To: design team
Subject: take-out robot for moulding presses

Small and mid-sized moulding shops want their presses to run through three shifts without an operator at the guard. We will build a three-axis linear take-out robot. It reaches into the open mould from above, takes the part, carries it past the guard and lays it down. Press dealers will sell it from a catalogue, so a shop's own fitter must be able to install and service it with hand tools. Plan on 150 a year.

**Work**
- Payload 5 kg with the gripper, its centre up to 100 mm from the tool face. The tool face turns 90 degrees, from down to sideways.
- Travel: at least 1,700 mm along, 400 mm crosswise and 1,100 mm vertically.
- Reach: 700 mm out from the middle of the pedestal's bolt rows, and 1,350 mm below its top.
- Mould-open time: 600 mm down, 100 mm across, 0.2 s to grip, and back out, within 1.8 s.
- One full cycle every 15 s.
- Return to a taught point within 0.3 mm.

**Place**
- The pedestal on the press has two rows of M12 bolts, 90 mm apart at 100 mm pitch, over 600 mm.
- Nothing higher than 2.4 m above the pedestal's top, because of the shop's crane.
- 250 kg at most with all controls. There is no floor space beside the press.
- Shop air up to 40 °C.

**Supply and safety**
- 230 V single phase, 2.3 kW rated. Compressed air at 6 bar.
- Press signals to EUROMAP 67.
- Neither the arm nor the tool may drop at an emergency stop.

**Cost**
Factory cost below €9,000.

Processes and suppliers are open.

The designer's answer:

## What the mould asks of the axes

The 1.8 s mould-open time sets the pace. At 12 m/s² and 2 m/s, 600 mm takes 0.6/2 + 2/12 = 0.47 s. The 100 mm across takes 2·√(0.1/12) = 0.18 s. In, grip and out comes to 2 × 0.65 + 0.2 = 1.5 s. At 1 m/s it would be 1.9 s, which is too slow.

The worst static case is the arm fully out, about 0.8 m from the beam's centre. I estimate 36.8 kg for carriage and crosswise arm, 18.6 kg for the vertical slide, 15 kg for the vertical arm with its wrist, and 5 kg of payload. That is 75 kg on the traverse and a roll moment of about 430 N m.

## Layout choices

| Question | Chosen | Loses, and why |
|---|---|---|
| Traverse drive | Toothed belt | Ball screw: 25 mm diameter and 2 m long, it whirls near 800 rpm. At 25 mm lead that is 0.33 m/s |
| Vertical arm | One stage | Telescope: lower, but it needs a second profile, rail and belt. One stage already fits under 2.4 m |
| Vertical motor | On the slide | On the arm: motor and gearbox would add 7 kg to the 20 kg that is lifted |
| Wrist | Air cylinder | Servo: a fourth motor and drive for two end positions; the cost aim speaks against it |
| Controls | Cabinet hung under the beam | Floor cabinet: no space. The hung one counts towards the 250 kg |

## A beam with a slot in its top

The X belt runs on edge inside the beam, between two size 20 rails 120 mm apart. The carriage grips it through a 90 mm slot. A slotted tube is weak in twist. With the carriage at its outer end, 1,468 mm past the last pedestal bolt, the open section (J = 416 × 6.35³/3 = 35,500 mm⁴) would turn about 13 degrees under 430 N m. A welded 3.04 mm trough under the belt closes the section again. J rises to about 3.5 million mm⁴, and the twist falls to 0.13 degrees, or 1.8 mm at the arm.

The beam is 190 × 95 mm, bent from 6.35 mm plate. Slitting a stock hollow section would release its locked-in stress along 2.6 m, whereas a bent C has its slot from the start. The welded beam is straightened. Then the rail seats are stitched on, the whole is stress-relieved, and the seats are ground.

The roll moment loads each X block with about 430 N m / 0.12 m / 2 = 1.8 kN, against a rating of 17.8 kN. A full traverse ramp adds 430 × 12 / 9.81 / 0.202 / 2 = 1.3 kN sideways.

## Three belts, one ratio

All gearboxes are 5:1 behind 3,000 rpm motors. A 20-tooth T10 pulley moves 200 mm a turn and gives 2 m/s on X and Z. The 30-tooth, 5 mm pulley on Y gives 1.5 m/s.

| Axis | Needs at 12 m/s² | Motor gives, rated / peak | Belt pull on gearbox shaft / rating |
|---|---|---|---|
| X, 1 kW | 75 × 12 = 900 N | 478 / 1,434 N | 1.43 / 4.2 kN |
| Y, 400 W | 39 × 12 = 468 N | 253 / 759 N | 0.76 / 1.6 kN |
| Z, 750 W | 20 × (12 + 9.8) = 436 N | 358 / 1,074 N | 1.07 / 4.2 kN |

The rotors' own inertia comes on top. On X, four ramps of 0.17 s in a 15 s cycle average 900·√(0.67/15) = 190 N, well under the rated force.

Hydraulic buffers end each stroke. X brings ½ × 75 × 2² = 150 J plus the rotor's share to a 210 J buffer. The controller stops 15 mm short of contact.

## The arm that hangs in the mould

The vertical arm is a 90 × 60 mm extrusion, 1,935 mm long, with one size 15 rail. Its two blocks sit 228 mm apart on the slide. With the arm fully down, a crosswise ramp loads each with (5 × 1.94 + 15 × 0.8) × 12 / 0.228 = 1.1 kN, against 11.4 kN.

The Z motor has a spring-applied brake of 4 N m. The hanging 20 kg asks 20 × 9.81 × 0.0318 / 5 = 1.25 N m.

## The wrist decides the air cylinder

With the tool turned sideways, the payload's centre lies 120 mm from the pivot. An upward ramp asks 5 × (9.81 + 12) × 0.12 = 13.1 N m, or about 13.9 with the 0.3 kg of tool plate and knuckle counted there too. A crosswise ramp at the same time can add 5 × 12 × 0.036 = 2.2 N m, so with the tool sideways the controller makes the two moves one after the other. A 40 mm bore at 6 bar pushes 754 N on a 20 mm lever, which gives 15.1 N m. A 32 mm bore would give 9.7 N m and let the tool sag in that ramp. Facing down, both ramps at once ask 5.3 × (21.8 × 0.036 + 12 × 0.12) = 11.8 N m, and the rod side gives 12.7 N m. The link stands in line with the rod at both stops, so full thrust puts no side load on the rod.

## Pieces for 150 a year

At this volume I avoid moulds and castings. The one dedicated forming tool is the extrusion die, which serves 290 m of profile a year.

| Pieces | Material | Process |
|---|---|---|
| Beam, trough | S235 | Laser, bend, weld |
| Carriage plate | S235, 9 mm | Laser, ground both faces |
| Crosswise arm | S235 tube, 69.85 × 114.3 × 6.35 | Sawn, stress-relieved after welding, milled |
| Slide plates, belt anchors, wrist body | 6061-T6 | Milled |
| Vertical profile | 6063-T6 | Extruded |
| Rollers; their pins | 6061-T6; C45 | Turned |
| Piston; wrist link | Stainless 303; phosphor bronze | Turned; laser-cut and reamed |
| Head bracket | 5052-H32 | Laser, bend, weld |
| Cabinet, trays, hood | DC01 | Laser, bend; cabinet and hood welded |
| Backplate | Galvanised DX51D | Laser |
| Switch cams | S235 flat | Sawn |
| Z pulley cover | PA12 | Laser-sintered |

Bent parts need inside radii and reliefs. Milled parts keep to plate and bar thicknesses. Motors, gearboxes, guides, belts, chains, buffers, valves and switchgear are bought.

## Cables, air and stopping

Every cable that leaves the cabinet for an axis has a keyed plug on its back. Three cable chains carry the lines of the moving axes on. The tool hoses run down inside the vertical profile. The valves ride on the slide.

A stop first ramps the drives down, which takes 2/12 = 0.17 s from full speed. After 0.3 s a safety relay removes torque and drops the brake. The wrist's valve closes at its centre and shuts the air in the cylinder, so the tool stays up.

## Building and servicing it

1. Weld and finish the beam; fit rails, blocks, belt and X drive.
2. Set the crosswise arm on its plate, then on the blocks.
3. Add the Y drive, then the slide with the Z gearbox.
4. Lower the vertical arm in from above; only then fit its lower stop, foot plate, belt and wrist.
5. Hang the cabinet on six studs, reaching the nuts through plugged holes in its floor. Fit panel, door, chains and cables.

Screws at the end of the beam, the crosswise arm's tip and the vertical arm's head tension the belts from outside.

## Check against the brief

The clamp called for below, against a parted Z belt, is not yet in the model that follows. It holds up the release.

| Target | Verdict |
|---|---|
| 5 kg at 100 mm, 90 degree turn | Met with the full 6 bar at the cylinder: 15.1 against 13.9 N m sideways, 12.7 against 11.8 N m facing down. The pressure there is to be measured. A stop during a vertical and a crosswise move at once would ask 13.9 + 2.2 = 16.1 N m and let the tool sag, so with the tool sideways the controller makes the two one after the other, as the 1.5 s assumes. A stop in each is to be tested |
| Travel 1,700 / 400 / 1,100 mm | Met: 1,910 / 470 / 1,270 mm between controller stops |
| Reach 700 mm out, 1,350 mm down | Met: 808 mm to the arm's centre, 770 mm to the tool face turned sideways; 1,527 mm down |
| Mould-open time 1.8 s | To be tested; 1.5 s calculated |
| Cycle every 15 s, three shifts | To be tested; X motor force suffices |
| Return within 0.3 mm | To be tested |
| M12 pedestal rows | Met: seven pairs, 150 to 750 mm from the free end, clear of cabinet and cables |
| Height 2.4 m | Met: 2,135 mm, arm fully up |
| 250 kg, no floor space | 205 to 220 kg estimated; to be weighed. Nothing stands on the floor |
| 40 °C | To be tested; the 60 m³/h fan carries off 150 W at about 8 K rise |
| 230 V, 2.3 kW, 6 bar | Voltage and pressure met. Power not shown: motors 2.15 kW and 24 V supply 0.15 kW make 2.3 kW, and losses take it over that if all run at rated power. The cycle's draw has to be worked out and the drives limited to suit |
| Hand tools | To be tested with a fitter; lifting the robot takes the shop's crane |
| EUROMAP 67 | Socket and relays fitted; signals to be tested |
| No drop at a stop | Missed if the Z belt parts: the brake then no longer holds the arm and 20 kg falls. The slide needs a spring-set clamp on the Z rail, released by air, that holds the arm at any height before anyone reaches beneath it. Its size, weight and place have to be worked out, as the stop bar leaves only 22 mm beside the rail's centre line; so has a valve of its own, which may set the clamp only once the arm has stopped. With the belt whole, the closed brake holds 4 against 1.25 N m. The relay cuts torque and brake current together, so the controller must set the brake in the 0.13 s between standstill and then, or the arm sinks while it closes; this is to be programmed and timed; the wrist's trapped air is to be tested for leakage |
| €9,000 | Not costed; the parts list has to be priced before release. The air wrist, single-stage arm and absence of moulds serve it |

The trade-offs, of which the first and last stay open:
- The wrist's margin is gone at 5.6 bar. The regulator has a pressure switch, but its cable isn't in the model yet; it must be wired so that low pressure halts the cycle.
- The beam sags about 740 × 1,468³ / (3 × 210,000 × 3.4 million) = 1.1 mm as the carriage runs out. This repeats, so lay-down points are taught there.
- The rails have no bellows and rely on the blocks' wipers.
- The Z belt bends backwards round 50 mm rollers, so its life needs a test. If the belt's maker asks for a larger diameter, the rollers must grow.

design.py (build123d, millimetres) builds the pieces and their assembly, and ends with product, the parts list, where each made piece names the folder of its shop programs. Its other words: bodies: what moves as one, the first standing still; joins: how the copies of a body hold; joints: a tree, each at 0 in the pose drawn; stops: copies that meet at the end of a range; loops: pins that close a linkage; couples: gears, screws, belts and cables; cables: drawn only; order: each copy with the way it comes from, and how far; show: about six seconds of the product at work; stands: false if it is held, hung or bolted down; mounted: what a wall, door or bench holds; slings: cloth or cord fast to two bodies; part_of: the larger machine; carries: the load of its use; yearly: how many are made in a year; spec: the ratings, loads, sizes and flows of such a product; drives: what moves each axis; tools: tool points with their payload; unit: two parts of one bought reducer or screw. Part 1 of 5:

FILE: design.py
"""Three-axis take-out robot for injection moulding presses, with pneumatic wrist and hung cabinet."""
import math
from types import SimpleNamespace as Sizes

from build123d import *


RIGHT, BACK, UP = Vector(1, 0, 0), Vector(0, 1, 0), Vector(0, 0, 1)
LEFT, FRONT, DOWN = -RIGHT, -BACK, -UP
CUT = Mode.SUBTRACT

# ---- Metric coarse threads (ISO 261), their holes (ISO 273), and sheet gauges
PITCH = {3: 0.5, 4: 0.7, 5: 0.8, 6: 1, 8: 1.25, 12: 1.75, 20: 1.5, 25: 1.5}  # M20 and M25: fine, for the shock absorbers
CORE = {3: 2.5, 4: 3.3, 5: 4.2, 6: 5, 8: 6.8, 12: 10.2, 20: 18.5, 25: 23.5}
CLEAR = {3: 3.4, 4: 4.5, 5: 5.5, 6: 6.6, 8: 9, 12: 13.5}
COUNTERBORE = {4: 8, 5: 9.5, 6: 11}
CLINCH_HOLE, CLINCH_BODY = {4: 5.4, 5: 6.4, 6: 8.7}, {4: (7.9, 2), 5: (8.7, 2), 6: (11, 4)}
STANDOFF_D = {3: 4.2, 5: 7.1, 6: 8.7}
THIN, MEDIUM, STOUT, HEAVY, THICK = 1.52, 1.9, 2.66, 3.04, 4.76
LEAD_IN, WELD_GAP = 0.5, 0.2
DOWEL, TIGHT = 6, 0.02  # seats of pressed pins and rings are so much under size

X_RANGE, Y_RANGE, Z_RANGE, WRIST_RANGE = (-740, 1200), (-480, 20), (-600, 700), (0, 90)
PAYLOAD_KG = 5

# ---- Bought guides and drives
RAIL_PITCH, BLOCK_H = 60, 28
GUIDE_X = Sizes(w=20, h=17.5, waist=14.6, screw=5, hole=6, head=9.5, sink=8.5, gap=6.6, top=30, block_w=44, block_l=77.5, steel_l=50.5, holes=(36, 32), deep=6, kn=17.8)  # 1.8 kN a block at full reach
GUIDE_20 = Sizes(w=20, h=15.5, waist=15, screw=5, hole=6, head=9.5, sink=8.5, gap=6, top=BLOCK_H, block_w=42, block_l=69, steel_l=48, holes=(32, 32), deep=7.5, kn=10.3)
GUIDE_15 = Sizes(w=15, h=15, waist=11, screw=4, hole=4.5, head=7.5, sink=5.3, gap=4.3, top=BLOCK_H, block_w=34, block_l=61.4, steel_l=39.4, holes=(26, 26), deep=5, kn=11.4)
SEAT_W, SEAT_T, SEAT_H, SEAT_EDGE = 25.4, 6.35, 3, 5  # flat bar under each X and Y rail: as sawn, as machined, and the shoulder that is left
RATIO = 5
X_MOTOR = Sizes(side=100, spigot=95, circle=115, screw=8, shaft=19, body=120, length=160, cap=72, torque=3.2, seam=108, plate=None)
Y_MOTOR = Sizes(side=60, spigot=50, circle=70, screw=5, shaft=14, body=84, length=96, cap=56, torque=1.27, seam=32, plate=(26, (10, 24)))
Z_MOTOR = Sizes(side=90, spigot=80, circle=100, screw=6, shaft=19, body=140, length=172, cap=78, torque=2.4, seam=96, plate=(40, (14, 75)))
MOTOR_FLANGE, MOTOR_SHAFT, SPIGOT_H = 8, 30, 3
# Each strand of a belt is set to half its drive's peak force: 1.43 kN on the X gearbox's shaft, 0.76 on Y and 1.07 on Z
BIG_GEAR = Sizes(d=90, body=86, adaptor=35, spigot=68, nose=10, circle=80, screw=6, shaft=22, shoulder=13.5, reach=50, key=6, key_l=25, end=8, end_l=16, washer=(30, 1.5), motor_shaft=19, radial_kn=4.2)
LONG_GEAR = Sizes(**{**vars(BIG_GEAR), "reach": 60})
SMALL_GEAR = Sizes(d=60, body=35, adaptor=20, spigot=40, nose=7, circle=52, screw=5, shaft=14, shoulder=9, reach=46.5, key=5, key_l=20, end=5, end_l=12, washer=(20, 1.2), motor_shaft=14, radial_kn=1.6)
# Plugs on the motors: root, direction, length, diameter; power first, then encoder
X_PLUGS = [((58, -22, 94), (5, -2, -6), 112, 27), ((36, -12, 148), (9, -3, -4), 88, 24)]
Y_PLUGS = [((8, -39, 46), (1, 0, 6), 36, 14), ((-12, -39, 68), (1, 0, 4), 34, 14)]
Z_PLUGS = [((4, -53, 116), (-1, 0, 0), 44, 20), ((22, -12, 166), (-1, -1, 3), 88, 28)]
T10 = Sizes(pitch=10, teeth=20, width=32, back=1, land=1, tooth=2.5, root=5.3, tip=3.5, flange=68)
HTD5 = Sizes(pitch=5, teeth=30, width=25, back=1.17, land=0.57, tooth=1.95, root=3.5, tip=1.8, flange=51)
for belt_size in (T10, HTD5):
    belt_size.lead = belt_size.pitch * belt_size.teeth  # travel for one turn of the pulley
    belt_size.r = belt_size.lead / (2 * math.pi)
    belt_size.face = belt_size.width + 5  # pulley and roller over their flanges
ROLLER_RIM, TOOTH_PLAY = 1.5, 0.1
BEARING_6001 = Sizes(bore=12, ring=17.1, d=28, w=8, groove=11.5)
BEARING_6002 = Sizes(bore=15, ring=20.4, d=32, w=9, groove=14.3)
# Hydraulic shock absorbers: at full speed with the payload, X brings 160 J, Y 44 J and Z 50 J. reach: from the collar's seat to the cap's face
LARGE_BUFFER = Sizes(thread=25, length=140, stroke=23, reach=78, collar=(32, 8), rod=8, cap=(22, 10), joules=210)
BUFFER = Sizes(thread=20, length=105, stroke=15, reach=32, collar=(24, 6), rod=6, cap=(17, 8), joules=73)
OVERTRAVEL = 10  # the overtravel switches open so far before the buffers
CHAIN_H, CHAIN_WALL, CHAIN_END, CHAIN_SCREWS, CHAIN_GAUGE = 25, 1.6, 80, (12, 48), 36

# ---- Beam. Origin: free end, centre line, top
BEAM_TOP = 1037
BEAM_L, BEAM_W, BEAM_H, BEAM_T, BEAM_R = 2600, 190, 95, 6.35, 19
SLOT_W, TROUGH_DEPTH, CAP_T, CAP_SPIGOT = 90, 58, 5, 14
X_RAIL_L, X_RAIL_MID, X_RAIL_Y, X_SEAT_L = 2245, 1250, 60, 1140  # two seat bars lie end to end under each rail, set true in a jig on the straightened beam
X_LIFT = SEAT_H + GUIDE_X.top  # underside of the carriage plate
X_TENSION_Z = -50
MOTOR_PLATE_T, IDLER_PLATE_T, STRIP_T, PLATE_HALF, LIP_Y = 7.94, 6.35, 4.76, 68, 58
X_PULLEY_X, X_ROLLER_X, X_BELT_Z = 2488, 58, MOTOR_PLATE_T - BIG_GEAR.shoulder - T10.face / 2
MOUNT_XS, MOUNT_Y, MOUNT_W, MOUNT_T = range(150, BEAM_L - 100, 100), 45, 25.4, 6.35  # two rows of M12 for pedestal and cabinet
PAD_XS, PAD_T, STUD_L = (1050, 1650, 2250), 12.7, 40
CLIP_AT, CLIP_D, CLIP_DROP = (2480, -34), 17, 17  # holds the X motor's cables behind the beam
CARRIAGE_MID = 1018
HANGER_L, HANGER_BACK, STRIKE_X, LUG_T, X_BUFFER_AT = 160, 18, 35, 15.88, (2, -36)
HANGER_FACE, HANGER_GROOVES = T10.land - T10.r, range(-HANGER_L // 2, HANGER_L // 2 + 1, T10.pitch)
CLAMP_L, CLAMP_W, CLAMP_T, CLAMP_ALONG, CLAMP_ACROSS = 76, 54, 4.76, 50, 42
TRAY_X, TRAY_Y, TRAY_Z, TRAY_H = (1100, 2500), (-190, -102), -40, 26
TRAY_STUDS = [(x, -165) for x in (1330, 1675, 2020, 2365)]
ANGLE_X = (1111, 2490)
ANGLE_SCREWS = [(x, z) for x in (1157, 1532, 1907, 2282) for z in (-55, -67)] + [(x, -55) for x in (1345, 2095, 2470)]
ANGLE_HOLES = [(x, -62) for x in range(1250, 2200, 188)]  # spare, for cable clips

# ---- Carriage and crosswise arm. Origin: milled side of the arm's root, beam's centre line, top of the carriage plate
ARM_X = 1027
PLATE_L, PLATE_W, PLATE_T, X_BLOCK_SPAN, PLATE_SINK = 272, 176, 9, 202, 4.5
PLATE_MID = CARRIAGE_MID - ARM_X
ARM_W, TUBE_H, ARM_T, ARM_R = 69.85, 114.3, 6.35, 9.5  # tube 2 3/4 x 4 1/2 x 1/4 inch
SKIM, ROOT_END = 0.5, 92  # milled off the root's underside and side, as far as this
ARM_Y = (-94, 946)
ARM_H, ARM_BACK, ARM_MID = TUBE_H - SKIM, ARM_W - SKIM, ARM_W / 2 - SKIM
Y_SEAT = SKIM + SEAT_H
Y_GAP = Y_SEAT + BLOCK_H  # to the slide's side plate
Y_RAIL_L, Y_RAIL_MID, Y_RAIL_SPAN = 780, 500, 75
Y_RAIL_ZS = [(ARM_H + s * Y_RAIL_SPAN) / 2 for s in (-1, 1)]
Y_PULLEY_Y, Y_AXLE_Z, Y_BELT_X = -22, 99, 24
Y_ROLLER_Y = 908
Y_BELT_TOP = Y_AXLE_Z + HTD5.r + HTD5.back
FLANGE_T, FLANGE_D, FLANGE_AT = 8, 92, (-38, 81)
FLANGE_SCREWS = [(FLANGE_AT[0] + 37 * math.cos(math.radians(a)), FLANGE_AT[1] + 37 * math.sin(math.radians(a))) for a in (215, 270, 325)]
HOOD_R, HOOD_TAIL, HOOD_ANGLE, HOOD_SKIRT, HOOD_SCREWS = 66, 52, 48, 88, [(-67, 99), (20, 99)]
GUSSET_Y, GUSSET_L, GUSSET_H = (52, 68), 89, 64
GUSSET_FEET, GUSSET_SIDE = (-55, -25), (25, 50)
CAM_W, CAM_T, SENSOR_GAP = 19.05, 6.35, 2
AREA_Z, LIMIT_Z, AREA_FROM, LIMIT_CAM_L = -37, -59, 300, 50  # two cam tracks behind the beam; the arm is clear of the press from traverse 300 on
BRACKET_Y, BRACKET_SCREWS = 126, [(ARM_MID + s * 12, 146) for s in (-1, 1)]
BOX_AT, BOX_L, BOX_W, BOX_T = (20, 35), 70, 30, 18  # switch box on the arm's back
ARM_CAP_SCREWS = (25, 55)
FORK_X, FORK_SCREWS, Y_TENSION = (42, ARM_BACK - ARM_T), (62, 80), (52, 89)
Y_STOP_X, Y_BUFFER_Z, Y_STOP_FOOT, Y_STOP_SCREWS = 52, 132, 7.5, (27, 47)
REACH_Z, REACH_SCREWS = 98, [(-70, 76), (-20, 76)]
Y_TRAY_Y, Y_TRAY_Z, Y_TRAY_W = (40, 895), 83, 96
Y_TRAY_SCREWS = [(y, 98) for y in (80, 330, 580, 830)]

# ---- Vertical slide. Origin: face on the Y blocks, front of the front plate, lower edge
SLIDE_Y, SLIDE_DROP = 730, 4
SLIDE_H, SIDE_T, SIDE_Y, FRONT_T, FRONT_X = 325, 12, (-112, 120), 15, -138
Y_BLOCK_YS, Z_BLOCK_ZS = (-77, 82), (54, 282)
Z_PULLEY_AT = (-60, 221)
COLUMN_X, SLOT_X = -67, 25
Z_RAIL_X, Z_BELT_X = COLUMN_X - SLOT_X, COLUMN_X + SLOT_X
COLUMN_Y = FRONT_T + BLOCK_H
ANCHOR_T = 10
Z_BELT_BACK = COLUMN_Y - ANCHOR_T - T10.land - T10.back
CORNER_SCREWS, CORNER_DOWELS = (18, 61, 120, 317), (40, 90)
Y_ANCHOR_Y, Y_ANCHOR_SCREWS = (-107, -27), [(-82, 143), (-52, 143)]
Y_ANCHOR_MID = sum(Y_ANCHOR_Y) / 2
JAW_X, JAW_GROOVES = Y_BELT_X + Y_GAP, range(-35, 36, HTD5.pitch)
Y_SENSOR_AT, Z_SENSOR_AT, SENSOR_L = (-102, 61), (-106, 209), 72
BAR_X, BAR_Z, BAR_SCREWS = (-138, -114), (93, 250), [(-126, 232), (-126, 259)]
GUARD_SCREWS = (20, 150, 305)
COVER_X, COVER_Z, COVER_DEEP, COVER_WALL, BULGE_X, BULGE_R = -96, (121, 323), 40, 3, -76, 50
COVER_SCREWS = [(-86, 131), (-86, 314), (-34, 314)]
SHELF_Y, SHELF_L, SHELF_DROP, SHELF_PLATE_T = (60, 190), 282, 60, 6.35
SHELF_SCREWS = [(y, z) for y in (80, 106) for z in (278, 305)]
VALVE_SCREWS = [(58, 305), (272, 305)]
FOOT_X, FOOT_H, FOOT_W = 38, 218, 80
HOSE_WAY_X = 86

# ---- Vertical arm. Origin: middle of the profile's front face, lower end
COLUMN_Z = 214
COLUMN_W, COLUMN_D, COLUMN_L, COLUMN_WALL = 90, 60, 1935, 3
COLUMN_RIB, NUT_STRIP = 8, (9.525, 4)  # the side walls under the stops; the tapped strip behind the rail
RIDGE_W, RIDGE_H = 2.5, 1.5  # the rail's locating edge
RIDGE_X = (GUIDE_15.w + RIDGE_W) / 2 - SLOT_X
GROOVE = Sizes(mouth=6.2, lip=3, w=11.4, deep=9.2)  # T-slot 6
PORTS = [(x, y) for x in (-38, 38) for y in (7, 53)]
HOSE_HOLES, HOSE_HOLE_D = (75, 1665), 25
Z_RAIL_L = 1800
Z_CLAMP_ZS, ANCHOR_L = (40, 1880), 80
ANCHOR_GROOVES = range(-20, ANCHOR_L // 2 + 1, T10.pitch)
ANCHOR_SCREWS = [(SLOT_X + s * 10, -ANCHOR_T / 2) for s in (-1, 1)]
END_X, FOOT_T, HEAD_T = (-COLUMN_W / 2, SLOT_X + CLAMP_W / 2), 10, 7.94
STOP_T, STOP_W, STOP_L, STOP_SCREWS, STOP_GRIP, STOP_PIN = 17, 30, 48, 28, 8, 8
GUIDE_H, POST_W, POST_T, SHIELD_H = 220, 31, 9.53, 130

# ---- Wrist. Origin: cylinder's axis, underside of the body
WRIST_AT = (5, 32)
WRIST_W, WRIST_D, WRIST_H, LID_T = 62, 60, 116, 10
NECK_W, NECK_D, NECK_H, NECK_FLANGE = 40, 50, 48, 20
NECK_Z = WRIST_H + LID_T
NECK_TOP = NECK_Z + NECK_H + NECK_FLANGE
BORE_D, BORE_FLOOR, ROD_D, PISTON_T = 40, 60, 16, 12
ROD_SEAL_H, ROD_BUSH_D, ROD_BUSH_L, BAND_W, BAND_T = 4, 20, 16, 4, 1.5
POCKET_H = BORE_FLOOR - ROD_SEAL_H - ROD_BUSH_L
STEM_D, STEM_H, STEM_SCREWS, CLOCK_PIN = 24, 40, [(LEFT, 152), (RIGHT, 138)], (-12, -17)
PIVOT, LINK_L, LINK_T, KNUCKLE_W = (-20, 10), 18, 6.35, 26
PIVOT_D, PIVOT_L = 7.94, 57.15  # 5/16 x 2 1/4 inch dowel: 0.07 of play in the bushes as pressed in
CRANK = -PIVOT[0]  # the link stands in line with the rod at both stops, so the full thrust gives no side load
CRANK_PIN = (0, PIVOT[1] + CRANK)
ROD_PIN = (0, CRANK_PIN[1] + LINK_L)
PISTON_TOP = BORE_FLOOR + 0.5 + 2 * CRANK + PISTON_T
PISTON_SEAL_Z, BAND_Z = PISTON_TOP - PISTON_T + 3.4, PISTON_TOP - 3.4
AIR_PORTS, RISER_Y = (BORE_FLOOR - 4.5, WRIST_H + LID_T / 2), 16
REST_PINS = [(s * 19, 22) for s in (-1, 1)]  # the tool plate meets their ends at 90 degrees
COUPLING_X, COUPLING_Z, COUPLING_T, COUPLING_SCREWS, COUPLING_INLETS = (-19, 35), (23, 50), 22, [(-2, 45), (12, 45)], (-12, 21, 30)
PISTON_MAGNET, MAGNET_D, MAGNET_H = (-3, 10.5), 10, 5
REED_AT = [(-16, PISTON_TOP - MAGNET_H / 2 - stroke) for stroke in (2 * CRANK, 0)]
STEM_FIT, PILOT_FIT, PILOT_H, HEAD_SEAT = STEM_D - 0.04, BORE_D - 0.2, 3, (BORE_D + 4.2, 1.15)
WRIST_SECTION = [(x * WRIST_W / 2, y * WRIST_D / 2, 2) for x, y in ((-1, -1), (1, -1), (1, 1), (-1, 1))]
FORK_W, ROD_FORK_TOP, KNUCKLE_H, KNUCKLE_BACK = LINK_T + 0.25, ROD_PIN[1] + 7, CRANK_PIN[1] + 8, PIVOT[1] + 9
TOOL_W, TOOL_Y, TOOL_T = 76, (-37, 69), 10

# ---- Cabinet. Origin: middle of the back's upper edge
CABINET_AT = (1646, 71)
CAB_L, CAB_D, CAB_H, DOOR_D, CAB_R, CAB_LIP = 1376, 274, 320, 12, 2, 24
HINGE_XS, HINGE_W, HINGE_T = (-578, 0, 578), 36, 4
HINGE_AXIS = (-CAB_D - DOOR_D, 3)
HINGE_ROOF_Y, HINGE_DOOR_Z = -259, -14
STRUT = Sizes(length=245, stroke=90, rod=6, tube=15, body=120, ball=8, rise=9, head=13, shank=8, end=16, thread=10)  # gas spring
STRUT_XS, STRUT_TOP, STRUT_FOOT = {"left": -636, "right": 636}, (-261, -50), (-175, -190)  # balls 164 apart and 6 past centre with the door shut, 226 with it open
DOOR_SCREWS = [(x, -307) for x in (-473, 473)]
VENT_W, VENT_T, VENT_CUT, VENT_SCREWS = 116, 9, 93, 102
FAN_AT = (-135, -253)
OUTLET_AT, STOP_BUTTON_AT, MAIN_SWITCH_AT = (-135, -75), (-238, -270), (-178, -270)
PRESS_SOCKET_AT, PENDANT_AT, MAINS_AT = (-110, -190), (-118, -270), (-62, -270)
SOCKETS = {"Z power": (-562, -80), "Y power": (-598, -80), "fieldbus": (-634, -80), "Z encoder": (-580, -118), "Y encoder": (-616, -118), "switches": (-652, -118),
           "X power": (650, -110), "X encoder": (650, -152)}  # in the back wall
PLUG_H, PLUG_TAIL, ACCESS_D = 33, 30, 32
REGULATOR_AT = (-590, -205)
PANEL_EARTH, SHELL_EARTH, DOOR_EARTH, BEAM_EARTH, EYE_T = (520, -60), (650, -60), (-272, -180), (2325, -50), 0.8
PANEL_X, PANEL_Z, PANEL_T, PANEL_GAP = (-540, 620), (-292, -42), 2.28, 12
PANEL_Y = -PANEL_GAP - PANEL_T
PANEL_SCREWS = [(x, z) for x in (-528, 40, 608) for z in (-280, -54)]
GEAR_Z, UNIT_SPAN = -140, 160
PANEL_UNITS = {"Y servo drive": -485, "Z servo drive": -410, "X servo drive": -327, "Braking resistor": -255, "Mains filter": 565}
DIN_X, DIN_SCREWS = (-100, 530), (-90, 215, 520)
DIN_UNITS = {"Controller-1": -40, "Safety relay-1": 40, "Interface relays-1": 115, "Signal terminals-1": 217, "Power supply-1": 300, "Contactor-1": 355, "Contactor-2": 402, "Breaker-1": 445, "Terminal row-1": 496}
DUCT_X, DUCT_Z, DUCT_PITCH, DUCT_SCREWS = (-510, 590), -252, 25, (-480, -130, 220, 560)
BOARD_X, BOARD_L, BOARD_W, BOARD_T, BOARD_HOLES, BOARD_LIFT = -165, 110, 70, 1.6, (100, 60), 10
BOARD_PORTS, BOARD_INPUT, BOARD_PORT_Y, POLE = {"FAN": -40, "SAFETY": -9, "BRAKE": 4, "24V": 32}, 15, -28, 5.08  # first pole of each terminal; an input lies beside its output

# ---- Origins of the links
BEAM = Pos(0, 0, BEAM_TOP)
CARRIAGE = BEAM * Pos(ARM_X, 0, X_LIFT + PLATE_T)
SLIDE = CARRIAGE * Pos(-Y_GAP, SLIDE_Y, -SLIDE_DROP)
SLIDE_LIFT = SLIDE.position.Z - COLUMN_Z  # the slide's lower edge over the profile's lower end
COLUMN = SLIDE * Pos(COLUMN_X, COLUMN_Y, -SLIDE_LIFT)
WRIST = COLUMN * Pos(*WRIST_AT, -FOOT_T - NECK_TOP)
CABINET = BEAM * Pos(*CABINET_AT, -BEAM_H - PAD_T)

# ---- Rollers: tread, width, bearing, stand-off from the mounting face, pilot and screw
X_ROLLER = Sizes(d=2 * (T10.r - T10.land - T10.tooth), flange=T10.flange, w=T10.face, bearing=BEARING_6002, lift=-X_BELT_Z - T10.face / 2, foot=30, pilot=16, screw=8, tail=12)
Y_ROLLER = Sizes(d=42.7, flange=50, w=HTD5.face, bearing=BEARING_6001, lift=FORK_X[0] - Y_BELT_X - HTD5.face / 2, foot=22, pilot=12, screw=6, tail=1.3)
Z_ROLLER = Sizes(d=50, flange=55, w=T10.face, bearing=BEARING_6002, lift=-SIDE_T - Z_BELT_X - T10.face / 2, foot=36, pilot=16, screw=8, tail=2)
Z_ROLLERS = [(Z_BELT_BACK - Z_ROLLER.d / 2, Z_PULLEY_AT[1] + s * (T10.r + T10.back + Z_ROLLER.d / 2)) for s in (-1, 1)]

# ---- Faces that carry the buffers, and the stops on the profile
X_LUG_XS = [CARRIAGE_MID + end + s * (STRIKE_X + LARGE_BUFFER.reach) for s, end in zip((-1, 1), X_RANGE)]
Y_STOP_YS = [SLIDE_Y + face + end + s * BUFFER.reach for s, face, end in zip((-1, 1), Y_ANCHOR_Y, Y_RANGE)]
Z_STOP_ZS = [SLIDE_LIFT + face - end + s * (BUFFER.reach + STOP_L / 2) for s, face, end in zip((-1, 1), BAR_Z, Z_RANGE[::-1])]

# ---- What the switches read
X_SWITCH_X = ARM_X + ARM_MID
AREA_CAM = (X_SWITCH_X + AREA_FROM, X_SWITCH_X + X_RANGE[1] + 30)
LIMIT_CAMS = [X_SWITCH_X + end + s * (LIMIT_CAM_L / 2 - OVERTRAVEL) for s, end in zip((-1, 1), X_RANGE)]
CAM_Y = [SLIDE_Y + Y_SENSOR_AT[0] + end - s * OVERTRAVEL for s, end in zip((-1, 1), Y_RANGE)]  # the home switch leaves the strip before either buffer
TARGET_D, TARGET_H = 8, 2
TARGETS = [(Z_SENSOR_AT[0] - COLUMN_X, SLIDE_LIFT + Z_SENSOR_AT[1] - Z_RANGE[1] + 1.5 * TARGET_D * k) for k in range(3)]  # arm-up magnets; their fields join over the top 28 of the stroke

# ---- Cable chains, from the fixed end: start of the bend, its radius, the knee of the moving run, the lean of its bracket, the moving end
X_CHAIN_X, X_CHAIN_END, X_CHAIN_Y, TIE_AT, TIE_D = 1180, 98, -146, (1040, -146, -42), 27
Y_CHAIN_X, Y_CHAIN_Y, Y_CHAIN_END = 125, 570, 66
Z_CHAIN_X, Z_CHAIN_Y, Z_CHAIN_Z, Z_CHAIN_RISE, Z_CHAIN_R = 88, 145, 385, 945, 95
# The Z chain's moving run leans with its anchor, so no link bends backward. Its loop closes to radius 81 with the arm up; the links stop at 75
Z_CHAIN_END, Z_CHAIN_LEAN = 1745, 5  # behind the profile
Z_CHAIN_UP = Z_CHAIN_END - SLIDE_LIFT - Z_CHAIN_Z
Z_CHAIN_SPAN = Z_CHAIN_R * (1 + 1 / math.cos(math.radians(Z_CHAIN_LEAN))) - (Z_CHAIN_RISE - Z_CHAIN_UP) * math.tan(math.radians(Z_CHAIN_LEAN))
CHAIN_ANCHOR = Location((Z_CHAIN_X - COLUMN_X - Z_CHAIN_SPAN, 0, Z_CHAIN_END), (0, -Z_CHAIN_LEAN, 0))
X_CHAIN_PLACE = BEAM * Plane((X_CHAIN_X, X_CHAIN_Y, TRAY_Z + THIN + CHAIN_H / 2), RIGHT, FRONT).location
Y_CHAIN_PLACE = CARRIAGE * Plane((Y_CHAIN_X, Y_CHAIN_Y, Y_TRAY_Z + MEDIUM + CHAIN_H / 2), BACK, RIGHT).location
Z_CHAIN_PLACE = SLIDE * Plane((Z_CHAIN_X, Z_CHAIN_Y, Z_CHAIN_Z), UP, FRONT).location
X_CHAIN = Sizes(w=75, pitch=30, bend=(707, 0), r=98, knee=110, lean=0, end=(ARM_X + X_CHAIN_END - X_CHAIN_X, X_LIFT + PLATE_T + REACH_Z + THICK - TRAY_Z - THIN))
Y_CHAIN = Sizes(w=60, pitch=36, bend=(375, 0), r=118, knee=CHAIN_END, lean=0, end=(SLIDE_Y + Y_CHAIN_END - Y_CHAIN_Y, SLIDE_H - SLIDE_DROP - Y_TRAY_Z - MEDIUM))
Z_CHAIN = Sizes(w=60, pitch=36, bend=(Z_CHAIN_RISE, 0), r=Z_CHAIN_R, knee=CHAIN_END, lean=Z_CHAIN_LEAN, end=(Z_CHAIN_UP, Z_CHAIN_SPAN))


# ======== Features. Each works in the BuildPart that is open.
def on(axis, level, points):
    """Points of a face square to an axis, from their other two coordinates."""
    return [{"x": (level, a, b), "y": (a, level, b), "z": (a, b, level)}[axis] for a, b in points]


def grid(mid, along, across):
    return [(mid[0] + a, mid[1] + b) for a in sorted({-along / 2, along / 2}) for b in sorted({-across / 2, across / 2})]


def bolt_circle(mid, d):
    return grid(mid, d / math.sqrt(2), d / math.sqrt(2))


def span(mid, size):
    return mid - size / 2, mid + size / 2


def rail_holes(mid, length):
    count = int((length - 14) // RAIL_PITCH) + 1
    return [mid + RAIL_PITCH * (k - (count - 1) / 2) for k in range(count)]


def seat(at, way, x_dir=None):
    """A place whose z points along way."""
    return Plane(at, x_dir or (RIGHT if abs(way.X) < 1e-6 else way.cross(UP)), way).location


def rect(u, v, r=0):
    return [(u[0], v[0], r), (u[1], v[0], r), (u[1], v[1], r), (u[0], v[1], r)]


def outline(corners):
    """A sketch through corners (u, v), or (u, v, radius)."""
    with BuildSketch() as flat:
        with BuildLine():
            Polyline([c[:2] for c in corners], close=True)
        make_face()
        for radius in sorted({c[2] for c in corners if len(c) > 2 and c[2]}):
            fillet([flat.vertices().sort_by_distance((*c[:2], 0))[0] for c in corners if c[2:] == (radius,)], radius)
    return flat.sketch


def slab(axis, between, shape, mode=Mode.ADD):
    """Extrudes a sketch, or a list of corners, between two levels of an axis."""
    plane, way = {"x": (Plane.YZ, RIGHT), "y": (Plane.XZ, BACK), "z": (Plane.XY, UP)}[axis]
    sketch = outline(shape) if isinstance(shape, list) else shape
    extrude(Pos(way * min(between)) * plane.location * sketch, amount=abs(between[1] - between[0]), dir=way, mode=mode)


def block(x, y, z, mode=Mode.ADD):
    with Locations((sum(x) / 2, sum(y) / 2, sum(z) / 2)):
        Box(abs(x[1] - x[0]), abs(y[1] - y[0]), abs(z[1] - z[0]), mode=mode)


def turned(profile, points=((0, 0, 0),), way=UP, mode=Mode.ADD):
    """Revolves a half section (radius, height along way) at each point."""
    solid = revolve(Plane.XZ.location * outline(profile), Axis.Z, mode=Mode.PRIVATE)
    with Locations([seat(p, way) for p in points]):
        add(solid, mode=mode)


def rod(points, way, d, length, mode=Mode.ADD):
    with Locations([seat(p, way) for p in points]):
        Cylinder(d / 2, length, align=(Align.CENTER, Align.CENTER, Align.MIN), mode=mode)


HOLE_TABLE = []  # the holes of the pieces built so far, as a drawing lists them


def hole(kind, points, way, profile, **sizes):
    HOLE_TABLE.extend(dict(kind=kind, at=tuple(p), way=tuple(way), **sizes) for p in points)
    turned([(0, 0), *profile], points, way, CUT)


def drill_end(d, depth, blind):
    return [(d / 2, depth), (0, depth + 0.3 * d * blind)]


def drill(points, way, d, depth, blind=False):
    hole("drill", points, way, [(d / 2, 0), *drill_end(d, depth, blind)], d=d, depth=depth, blind=blind)


def ream(points, way, d, depth, blind=False):
    hole("ream", points, way, [(d / 2 + 0.3, 0), (d / 2, 0.3), (d / 2, depth), *([(d / 2 - 0.1, depth), (0, depth + 0.3 * d)] if blind else [(0, depth)])], d=d, depth=depth, blind=blind)


def tap(points, way, d, depth, blind=False, drilled=None):
    drilled = drilled or depth + 3 * PITCH[d] * blind
    hole("tap", points, way, [(d / 2, 0), (d / 2, depth), *([(CORE[d] / 2, depth), *drill_end(CORE[d], drilled, True)] if blind else [(0, depth)])], d=d, depth=depth, blind=blind, drilled=drilled)


def counterbore(points, way, screw, depth, sink):
    d, head = CLEAR[screw], COUNTERBORE[screw]
    hole("counterbore", points, way, [(head / 2, 0), (head / 2, sink), (d / 2, sink), *drill_end(d, depth, False)], d=d, depth=depth, blind=False, head=head, sink=sink)


def countersink(points, way, screw, depth):
    d, head = CLEAR[screw], 2.24 * screw  # ISO 10642
    hole("countersink", points, way, [(head / 2, 0), (d / 2, (head - d) / 2), *drill_end(d, depth, False)], d=d, depth=depth, blind=False, head=head)


def bore(at, way, d, depth, blind=False):
    """An H7 seat with its lead-in."""
    hole("bore", [at], way, [(d / 2 + LEAD_IN, 0), (d / 2, LEAD_IN), (d / 2, depth), (0, depth)], d=d, depth=depth, blind=blind)


def bend(start, end, first, second, t, r):
    """A square bend of sheet t thick along the outside corner line start-end; its legs run off along first and second."""
    start, end = Vector(start), Vector(end)
    with BuildSketch(Plane(start + (first + second) * (r + t), -first, first.cross(second))) as arc:
        Circle(r + t)
        Circle(r, mode=CUT)
        Rectangle(r + t, r + t, align=Align.MIN, mode=Mode.INTERSECT)
    extrude(arc.sketch, amount=(end - start).length, dir=(end - start).normalized())


def channel(u, floor, tops, t, r):
    """Corners of a bent U: over the span u, from floor up to the two tops."""
    return [(u[0], tops[0]), (u[0], floor, r + t), (u[1], floor, r + t), (u[1], tops[1]), (u[1] - t, tops[1]), (u[1] - t, floor + t, r), (u[0] + t, floor + t, r), (u[0] + t, tops[0])]


def belt_grooves(plane, size, places):
    """Grooves for a belt's teeth, sunk into a plane whose x runs along the belt."""
    with BuildSketch(plane) as grooves:
        with Locations([(u, 0) for u in places]):
            SlotCenterToCenter(size.width, size.root + TOOTH_PLAY, rotation=90)
    extrude(grooves.sketch, amount=size.tooth + TOOTH_PLAY, dir=-plane.z_dir, mode=CUT)


def chain_holes(end, mid, along_first=True):
    """The four screws of a chain's end bracket."""
    return [(end + a, mid + s * CHAIN_GAUGE / 2)[:: 1 if along_first else -1] for a in CHAIN_SCREWS for s in (-1, 1)]


# ---- Hole patterns that two pieces share
X_RAIL_HOLES = [(x, s * X_RAIL_Y) for s in (-1, 1) for x in rail_holes(X_RAIL_MID, X_RAIL_L)]
Y_RAIL_HOLES = [(y, z) for z in Y_RAIL_ZS for y in rail_holes(Y_RAIL_MID, Y_RAIL_L)]
Z_RAIL_HOLES = [(-SLOT_X, z) for z in rail_holes(Z_RAIL_L / 2, Z_RAIL_L)]
X_BLOCKS = grid((PLATE_MID, 0), X_BLOCK_SPAN, 2 * X_RAIL_Y)
Y_BLOCKS = [(y, z + SLIDE_DROP) for y in Y_BLOCK_YS for z in Y_RAIL_ZS]
Z_BLOCKS = [(Z_RAIL_X, z) for z in Z_BLOCK_ZS]
X_BLOCK_HOLES, Y_BLOCK_HOLES, Z_BLOCK_HOLES = ([p for mid in mids for p in grid(mid, *g.holes)] for mids, g in ((X_BLOCKS, GUIDE_X), (Y_BLOCKS, GUIDE_20), (Z_BLOCKS, GUIDE_15)))
MOTOR_PLATE_SPAN, IDLER_SPAN, CAP_SCREW_X = 104, 30, 8
MOTOR_PLATE_HOLES = grid((X_PULLEY_X, 0), MOTOR_PLATE_SPAN, 2 * LIP_Y)
MOTOR_DOWELS = grid((X_PULLEY_X, 0), 0, 2 * LIP_Y)
IDLER_HOLES = grid((X_ROLLER_X, 0), IDLER_SPAN, 2 * LIP_Y)
CAP_HOLES = grid((BEAM_L / 2, 0), BEAM_L - 2 * CAP_SCREW_X, 2 * LIP_Y)
HANGER_HOLES, HANGER_DOWELS = [(x, -9) for x in (-66, -38, -10)], [(x, -9) for x in (25, 60)]
ARM_HOLES = [p for across in (152, 96) for p in grid((ARM_MID, 0), 26, across)]
ARM_DOWELS = grid((ARM_MID, 0), 0, 124)
ARM_CAP_HOLES = [(y, z) for y in (ARM_Y[0] + 7, ARM_Y[1] - 7) for z in ARM_CAP_SCREWS]
Y_STOP_HOLES = [(Y_STOP_X, y + s * k) for s, y in zip((-1, 1), Y_STOP_YS) for k in Y_STOP_SCREWS]
CAM_SCREWS = [sum(CAM_Y) / 2 + 112 * k for k in range(-2, 3)]
AREA_CAM_SCREWS, LIMIT_CAM_SCREWS = range(-450, 451, 225), (-14, 14)
X_CAM_HOLES = [(sum(AREA_CAM) / 2 + x, AREA_Z) for x in AREA_CAM_SCREWS] + [(mid + x, LIMIT_Z) for mid in LIMIT_CAMS for x in LIMIT_CAM_SCREWS]
BOX_HOLES = grid(BOX_AT, BOX_L - 12, 0)
JAW_HOLES = grid((JAW_X, Y_ANCHOR_MID), 36, 55)
NECK_HOLES, NECK_DOWELS, LID_HOLES = grid((0, 0), 53, 22), grid((0, 0), 0, 44), grid((0, 0), 50, 48)
KNUCKLE_HOLES, KNUCKLE_DOWELS = grid((0, -10), 14, 0), grid((0, 2), 14, 0)
ROOF_HOLES = [(x - CABINET_AT[0], s * MOUNT_Y - CABINET_AT[1]) for x in PAD_XS for s in (-1, 1)]
HINGE_HOLE_XS = [x + s * 10 for x in HINGE_XS for s in (-1, 1)]
UNIT_HOLES = [p for x in PANEL_UNITS.values() for p in grid((x, GEAR_Z), 0, UNIT_SPAN)]
PANEL_NUTS = UNIT_HOLES + [(x, GEAR_Z) for x in DIN_SCREWS] + [(x, DUCT_Z) for x in DUCT_SCREWS]
Y_CHAIN_HOLES = chain_holes(Y_CHAIN_END, Y_CHAIN_X + Y_GAP, False)
Z_CHAIN_HOLES = chain_holes(0, Z_CHAIN_Y - COLUMN_Y, False)
CHAIN_ANCHOR_HOLES = [(-SLOT_X, Z_CHAIN_END + a) for a in CHAIN_SCREWS]
PRESS_SOCKET_SPAN = (98, 38)


# ======== Beam
def beam_section(inset=0):
    return rect(span(0, BEAM_W - 2 * inset), (inset - BEAM_H, -inset), BEAM_R + BEAM_T - inset)


def make_beam():
    with BuildPart() as beam:
        slab("x", (0, BEAM_L), beam_section())
        slab("x", (0, BEAM_L), beam_section(BEAM_T), CUT)
        block((0, BEAM_L), span(0, SLOT_W), span(0, 20), CUT)  # the belt's channel
        tap(on("z", 0, X_RAIL_HOLES), DOWN, 5, BEAM_T)
        tap(on("z", 0, MOTOR_PLATE_HOLES + IDLER_HOLES), DOWN, 6, BEAM_T)
        ream(on("z", 0, MOTOR_DOWELS), DOWN, DOWEL + 0.02, BEAM_T)
        drill(on("z", 0, CAP_HOLES), DOWN, CLEAR[5], BEAM_T)
        tap(on("y", -BEAM_W / 2, ANGLE_SCREWS), BACK, 5, BEAM_T)
        tap(on("y", BEAM_W / 2, [BEAM_EARTH, CLIP_AT]), FRONT, 5, BEAM_T)
        tap(on("y", BEAM_W / 2, X_CAM_HOLES), FRONT, 4, BEAM_T)
        tap(on("z", -BEAM_H, [(x, s * MOUNT_Y) for x in MOUNT_XS for s in (-1, 1)]), UP, 12, BEAM_T)
    return beam.part


def rail_seat(length):
    """A bar along x, finished after welding. The rail lies on y = 0, against the shoulder on its -y side."""
    shoulder = -GUIDE_20.w / 2
    block(span(0, length), (shoulder - SEAT_EDGE, shoulder - SEAT_EDGE + SEAT_W), (0, SEAT_T))
    block(span(0, length), (shoulder, shoulder + SEAT_W), (SEAT_H, SEAT_T), CUT)
    tap([(x, 0, SEAT_H) for x in rail_holes(0, length)], DOWN, 5, SEAT_H)


def make_x_rail_seat():
    with BuildPart() as bar:
        rail_seat(X_SEAT_L)
    return bar.part


def switch_cam(length, screws):
    block(span(0, length), span(0, CAM_W), (0, CAM_T))
    countersink([(x, 0, CAM_T) for x in screws], DOWN, 4, CAM_T)


def make_area_cam():
    with BuildPart() as cam:
        switch_cam(AREA_CAM[1] - AREA_CAM[0], AREA_CAM_SCREWS)
    return cam.part


def make_limit_cam():
    with BuildPart() as cam:
        switch_cam(LIMIT_CAM_L, LIMIT_CAM_SCREWS)
    return cam.part


def make_mounting_strip():  # doubles the beam's floor under the M12 threads
    with BuildPart() as strip:
        block((MOUNT_XS[0] - 25, MOUNT_XS[-1] + 25), span(0, MOUNT_W), (0, MOUNT_T))
        tap([(x, 0, 0) for x in MOUNT_XS], UP, 12, MOUNT_T)
    return strip.part


def make_trough():  # closes the beam's section under the belt; its walls spring to the slot's width
    with BuildPart() as trough:
        slab("x", (CAP_SPIGOT + 2, BEAM_L - CAP_SPIGOT - 2), channel(span(0, SLOT_W), -TROUGH_DEPTH - HEAVY, (-HEAVY, -HEAVY), HEAVY, 3))
    return trough.part


def make_stop_lug():  # a bulkhead in the trough, with a slot for each strand of the belt
    wall, floor, top = SLOT_W / 2 - HEAVY - WELD_GAP, X_BELT_Z - T10.width / 2 - 4, -14
    half = [(wall, -TROUGH_DEPTH, 4), (wall, top), (35, top), (35, floor, 3), (25, floor, 3), (25, top, 6)]
    with BuildPart() as lug:
        slab("x", (0, LUG_T), half + [(-y, *rest) for y, *rest in half[::-1]])
        tap([(0, *X_BUFFER_AT)], RIGHT, LARGE_BUFFER.thread, LUG_T)
    return lug.part


def beam_cap():
    """A red plate with a hollow spigot that enters the beam along +x, and is drawn up against the lips."""
    inset = BEAM_T + 0.8
    slab("x", (-CAP_T, 0), beam_section())
    slab("x", (0, CAP_SPIGOT), rect(span(0, BEAM_W - 2 * inset), (inset - BEAM_H, -BEAM_T - 0.1), BEAM_R))
    slab("x", (3, CAP_SPIGOT), rect(span(0, 164), (-83, -22), 14), CUT)
    tap(on("z", -BEAM_T - 0.1, grid((CAP_SCREW_X, 0), 0, 2 * LIP_Y)), DOWN, 5, 10, blind=True)


def make_idler_end_cap():
    with BuildPart() as cap:
        beam_cap()
        slab("x", (-CAP_T - 3, -CAP_T), rect(span(0, 150), span(X_TENSION_Z, 34), 8))
        counterbore([(-CAP_T - 3, 0, X_TENSION_Z)], RIGHT, 6, CAP_T + 6, 4)
    return cap.part


def make_motor_end_cap():
    with BuildPart() as cap:
        beam_cap()
    return cap.part


def make_motor_plate():
    with BuildPart() as plate:
        with BuildSketch():
            RectangleRounded(MOTOR_PLATE_SPAN + 26, 2 * PLATE_HALF + 4, 8)
        extrude(amount=MOTOR_PLATE_T)
        bore((0, 0, MOTOR_PLATE_T), DOWN, BIG_GEAR.spigot, MOTOR_PLATE_T)
        drill(on("z", MOTOR_PLATE_T, bolt_circle((0, 0), BIG_GEAR.circle)), DOWN, CLEAR[6], MOTOR_PLATE_T)
        drill(on("z", MOTOR_PLATE_T, grid((0, 0), MOTOR_PLATE_SPAN, 2 * LIP_Y)), DOWN, CLEAR[6], MOTOR_PLATE_T)
        ream(on("z", MOTOR_PLATE_T, grid((0, 0), 0, 2 * LIP_Y)), DOWN, DOWEL - TIGHT, MOTOR_PLATE_T)
    return plate.part


def make_idler_plate():
    with BuildPart() as plate:
        with BuildSketch():
            RectangleRounded(78, 2 * PLATE_HALF + 4, 5)
            with GridLocations(IDLER_SPAN, 2 * LIP_Y, 2, 2):
                SlotCenterToCenter(12, CLEAR[6], mode=CUT)  # travel for tensioning
        extrude(amount=IDLER_PLATE_T)
        bore((0, 0, 0), UP, X_ROLLER.pilot, 3, blind=True)
        drill([(0, 0, 0)], UP, CLEAR[8], IDLER_PLATE_T)
    return plate.part


def make_clamp_strip():
    with BuildPart() as strip:
        with BuildSketch():
            RectangleRounded(54, 22, 2)
        extrude(amount=STRIP_T)
        drill(on("z", STRIP_T, grid((0, 0), IDLER_SPAN, 0)), DOWN, CLEAR[6], STRIP_T)
    return strip.part


def roller(size):  # flanged, on two ball bearings that stop on a middle shoulder
    seat_r, deep, w = (size.bearing.d - TIGHT) / 2, size.bearing.w, size.w
    half = [(seat_r - 2, deep), (seat_r, deep), (seat_r, LEAD_IN), (seat_r + LEAD_IN, 0), (size.flange / 2, 0), (size.flange / 2, ROLLER_RIM), (size.d / 2, ROLLER_RIM)]
    with BuildPart() as wheel:
        turned(half + [(r, w - z) for r, z in half[::-1]])
    return wheel.part


def pin_profile(size):
    """Half section of a roller's pin, from its pilot to its tip."""
    b, clip = size.bearing, size.lift + size.w
    tip = clip + 1.1 + size.tail
    journal = b.bore / 2 - 0.006  # g6: the inner rings stand still, and slide on
    return [(size.pilot / 2 - LEAD_IN, -2.5), (size.pilot / 2 - 0.015, -2), (size.pilot / 2 - 0.015, 0), (size.foot / 2, 0), (size.foot / 2, size.lift - 1), (b.ring / 2 - 0.5, size.lift - 1),
            (b.ring / 2 - 0.5, size.lift), (journal, size.lift), (journal, clip), (b.groove / 2, clip), (b.groove / 2, clip + 1.1), (journal, clip + 1.1),  # groove DIN 471
            (journal, tip - LEAD_IN), (journal - LEAD_IN, tip)]


def roller_pin(size):
    profile = pin_profile(size)
    turned([(0, profile[0][1]), *profile, (0, profile[-1][1])])
    tap([(0, 0, profile[0][1])], UP, size.screw, size.screw + 6, blind=True)


def make_x_roller():
    return roller(X_ROLLER)


def make_y_roller():
    return roller(Y_ROLLER)


def make_z_roller():
    return roller(Z_ROLLER)


def make_x_roller_pin():
    with BuildPart() as pin:
        roller_pin(X_ROLLER)
        tap([(-BEARING_6002.bore / 2 - 0.1, 0, -X_TENSION_Z)], RIGHT, 6, BEARING_6002.bore + 0.2)
    return pin.part


def make_y_roller_pin():
    with BuildPart() as pin:
        roller_pin(Y_ROLLER)
    return pin.part


def make_z_roller_pin():
    with BuildPart() as pin:
        roller_pin(Z_ROLLER)
    return pin.part


X_CLAMPS = grid((0, X_BELT_Z), HANGER_L / 2, 0)
X_CLAMP_HOLES = [p for mid in X_CLAMPS for p in grid(mid, CLAMP_ALONG, CLAMP_ACROSS)]


def make_belt_hanger():  # holds both ends of the X belt and meets the buffers
    face, (y, z) = HANGER_FACE, X_BUFFER_AT
    with BuildPart() as hanger:
        block(span(0, HANGER_L), (face, HANGER_BACK), (X_BELT_Z - CLAMP_W / 2, X_LIFT))
        for s in (-1, 1):  # room for the buffers' noses
            slab("y", (y - 15, HANGER_BACK), rect(sorted((s * STRIKE_X, s * HANGER_L)), (z - 40, z + 18), 8.5), CUT)
        belt_grooves(Plane((0, face, X_BELT_Z), RIGHT, FRONT), T10, HANGER_GROOVES)
        tap(on("y", face, X_CLAMP_HOLES), BACK, 5, 12, blind=True)
        tap(on("z", X_LIFT, HANGER_HOLES), DOWN, 6, 14, blind=True)
        ream(on("z", X_LIFT, HANGER_DOWELS), DOWN, DOWEL - TIGHT, 9, blind=True)
    return hanger.part


def make_belt_clamp():
    with BuildPart() as clamp:
        with BuildSketch():
            RectangleRounded(CLAMP_L, CLAMP_W, 2)
        extrude(amount=CLAMP_T)
        drill(on("z", CLAMP_T, grid((0, 0), CLAMP_ALONG, CLAMP_ACROSS)), DOWN, CLEAR[5], CLAMP_T)
    return clamp.part


def make_tray_angle():
    wall, t = -BEAM_W / 2, STOUT
    with BuildPart() as angle:
        slab("x", ANGLE_X, [(wall, -79), (wall, TRAY_Z, 2 * t), (-180, TRAY_Z), (-180, TRAY_Z - t), (wall - t, TRAY_Z - t, t), (wall - t, -79)])
        drill(on("y", wall - t, ANGLE_SCREWS), BACK, CLEAR[5], t)
        drill(on("y", wall - t, ANGLE_HOLES), BACK, CORE[5], t)
        drill(on("z", TRAY_Z, TRAY_STUDS + chain_holes(X_CHAIN_X, X_CHAIN_Y)), DOWN, CLEAR[5], t)
    return angle.part


def make_x_chain_tray():
    with BuildPart() as tray:
        slab("x", TRAY_X, channel(TRAY_Y, TRAY_Z, (TRAY_Z + TRAY_H,) * 2, THIN, 2))
        drill(on("z", TRAY_Z, TRAY_STUDS), UP, 5, THIN)
        drill(on("z", TRAY_Z, chain_holes(X_CHAIN_X, X_CHAIN_Y)), UP, CLEAR[5], THIN)
    return tray.part


def make_cabinet_pad():
    with BuildPart() as pad:
        with BuildSketch():
            RectangleRounded(58, 2 * MOUNT_Y + 42, 6)
        extrude(amount=PAD_T)
        drill(on("z", PAD_T, grid((0, 0), 0, 2 * MOUNT_Y)), DOWN, CLEAR[12], PAD_T)
    return pad.part


# ======== Carriage and crosswise arm
GUSSET_MID = sum(GUSSET_Y) / 2

def make_carriage_plate():
    with BuildPart() as plate:
        slab("z", (-PLATE_T, 0), rect(span(PLATE_MID, PLATE_L), span(0, PLATE_W), 5))
        counterbore(on("z", 0, X_BLOCK_HOLES), DOWN, 5, PLATE_T, PLATE_SINK)
        drill(on("z", 0, [(x + PLATE_MID, y) for x, y in HANGER_HOLES] + [(x, GUSSET_MID) for x in GUSSET_FEET] + ARM_HOLES), DOWN, CLEAR[6], PLATE_T)
        ream(on("z", 0, ARM_DOWELS), DOWN, DOWEL - TIGHT, PLATE_T)
        ream(on("z", 0, [(x + PLATE_MID, y) for x, y in HANGER_DOWELS]), DOWN, DOWEL + 0.02, PLATE_T)
    return plate.part


def arm_section(inset=0):
    return rect(span(ARM_MID, ARM_W - 2 * inset), (inset - SKIM, ARM_H - inset), ARM_R - inset)


BELT_WINDOWS = [((8, 43), (Y_PULLEY_Y - 30, Y_PULLEY_Y + 40)), ((8, 46), (Y_ROLLER_Y - 36, Y_ROLLER_Y + 30))]
PULLEY_WAY, PULLEY_WAY_DEEP, WINDOW_R, FORK_TRAVEL = HTD5.flange + 3, 14, 6, 8


def make_cross_arm():
    seat_t = ARM_T - SKIM
    with BuildPart() as arm:
        slab("y", ARM_Y, arm_section())
        slab("y", ARM_Y, arm_section(ARM_T), CUT)
        block((-1, 0), (ARM_Y[0], ROOT_END), (-1, ARM_H), CUT)  # seat of drive flange and gusset
        block((-1, ARM_W), (ARM_Y[0], ROOT_END), (-1, 0), CUT)  # the foot, to which the rail seats are machined square
        rod([(0, Y_PULLEY_Y, Y_AXLE_Z)], RIGHT, PULLEY_WAY, PULLEY_WAY_DEEP, CUT)
        for x, y in BELT_WINDOWS:
            slab("z", (ARM_H - ARM_R - 1, ARM_H), rect(x, y, WINDOW_R), CUT)
        with BuildSketch(Plane.YZ.offset(ARM_BACK)):
            with Locations([(Y_ROLLER_Y, z) for z in FORK_SCREWS]):
                SlotCenterToCenter(FORK_TRAVEL, CLEAR[6])  # travel for tensioning
        extrude(amount=-ARM_T, mode=CUT)
        tap(on("x", -SKIM, Y_RAIL_HOLES), RIGHT, 5, ARM_T)
        tap(on("x", -SKIM, [(y, ARM_H / 2) for y in CAM_SCREWS]), RIGHT, 4, ARM_T)
        drill([(0, 25, 15)], RIGHT, CORE[5], seat_t)  # drain
        tap(on("x", 0, FLANGE_SCREWS), RIGHT, 6, seat_t)
        drill(on("x", 0, [(GUSSET_MID, z) for z in GUSSET_SIDE]), RIGHT, CLEAR[6], seat_t)
        drill(on("x", ARM_BACK, [(GUSSET_MID, z) for z in GUSSET_SIDE]), LEFT, 13, ARM_T)  # ways for the gusset's screws
        tap(on("x", ARM_BACK, Y_TRAY_SCREWS), LEFT, 5, ARM_T)
        tap(on("x", ARM_BACK, REACH_SCREWS), LEFT, 6, ARM_T)
        drill(on("x", ARM_BACK, ARM_CAP_HOLES), LEFT, CLEAR[5], ARM_T)
        tap(on("x", ARM_BACK, BOX_HOLES), LEFT, 4, ARM_T)
        tap(on("z", -SKIM, BRACKET_SCREWS), UP, 5, ARM_T)
        tap(on("z", 0, ARM_HOLES), UP, 6, seat_t)
        ream(on("z", 0, ARM_DOWELS), UP, DOWEL + 0.02, seat_t)
        tap(on("z", ARM_H, Y_STOP_HOLES), DOWN, 6, ARM_T)
    return arm.part


def make_y_rail_seat():
    with BuildPart() as bar:
        rail_seat(Y_RAIL_L)
    return bar.part


def make_switch_bracket():  # hangs the area and overtravel switches behind the beam
    t, y, low = HEAVY, BRACKET_Y, LIMIT_Z - X_LIFT - PLATE_T - 12
    with BuildPart() as bracket:
        slab("x", span(ARM_MID, 44), [(y, low), (y, -SKIM, 2 * t), (y + 30, -SKIM), (y + 30, -SKIM - t), (y + t, -SKIM - t, t), (y + t, low)])
        drill(on("z", -SKIM, BRACKET_SCREWS), DOWN, CLEAR[5], t)
        drill([(ARM_MID, y, z - X_LIFT - PLATE_T) for z in (AREA_Z, LIMIT_Z)], BACK, 8.5, t)
    return bracket.part


def arm_cap(way):
    """A red plate with a hollow spigot that enters the arm along y (way 1) or against it (-1)."""
    inset, back = ARM_T + 0.5, ARM_BACK - ARM_T - 0.1
    slab("y", (-8 * way, 0), rect(span(ARM_MID, 76), span(ARM_H / 2, 120), 14))
    slab("y", (0, 12 * way), rect((inset - SKIM, back), (inset - SKIM, 68), 4))
    slab("y", (0, 12 * way), rect((11, 46), (12, 62), 8), CUT)
    tap(on("x", back, [(7 * way, z) for z in ARM_CAP_SCREWS]), LEFT, 5, 10, blind=True)


def make_arm_root_cap():
    with BuildPart() as cap:
        arm_cap(1)
    return cap.part


def make_arm_tip_cap():
    with BuildPart() as cap:
        arm_cap(-1)
        drill(on("y", 8, [Y_TENSION]), FRONT, CLEAR[5], 8)
    return cap.part


def make_gusset():
    with BuildPart() as gusset:
        slab("y", GUSSET_Y, [(0, 0), (0, GUSSET_H), (-29, GUSSET_H), (-GUSSET_L, 4), (-GUSSET_L, 0)])
        tap(on("z", 0, [(x, GUSSET_MID) for x in GUSSET_FEET]), UP, 6, 13, blind=True)
        tap(on("x", 0, [(GUSSET_MID, z) for z in GUSSET_SIDE]), LEFT, 6, 12, blind=True)
        drill([(-8, GUSSET_Y[0], 13)], BACK, CORE[5], GUSSET_Y[1] - GUSSET_Y[0])  # for the coater's hook
    return gusset.part


def make_drive_flange():
    axle = (Y_PULLEY_Y, Y_AXLE_Z)
    with BuildPart() as flange:
        with BuildSketch(Plane.YZ) as disc:
            with Locations(FLANGE_AT):
                Circle(FLANGE_D / 2)
            with Locations((Y_PULLEY_Y + 8, Y_AXLE_Z)):
                SlotCenterToCenter(16, 70)  # lobe under the hood
            fillet([v for v in disc.vertices() if abs((Vector(v) - Vector(FLANGE_AT)).length - FLANGE_D / 2) < 0.01], 8)
        extrude(amount=-FLANGE_T)
        bore((-FLANGE_T, *axle), RIGHT, SMALL_GEAR.spigot, FLANGE_T)
        countersink(on("x", 0, bolt_circle(axle, SMALL_GEAR.circle)), LEFT, 5, FLANGE_T)
        drill(on("x", -FLANGE_T, FLANGE_SCREWS), RIGHT, CLEAR[6], FLANGE_T)
        tap(on("x", -FLANGE_T, HOOD_SCREWS), RIGHT, 5, FLANGE_T)
    return flange.part
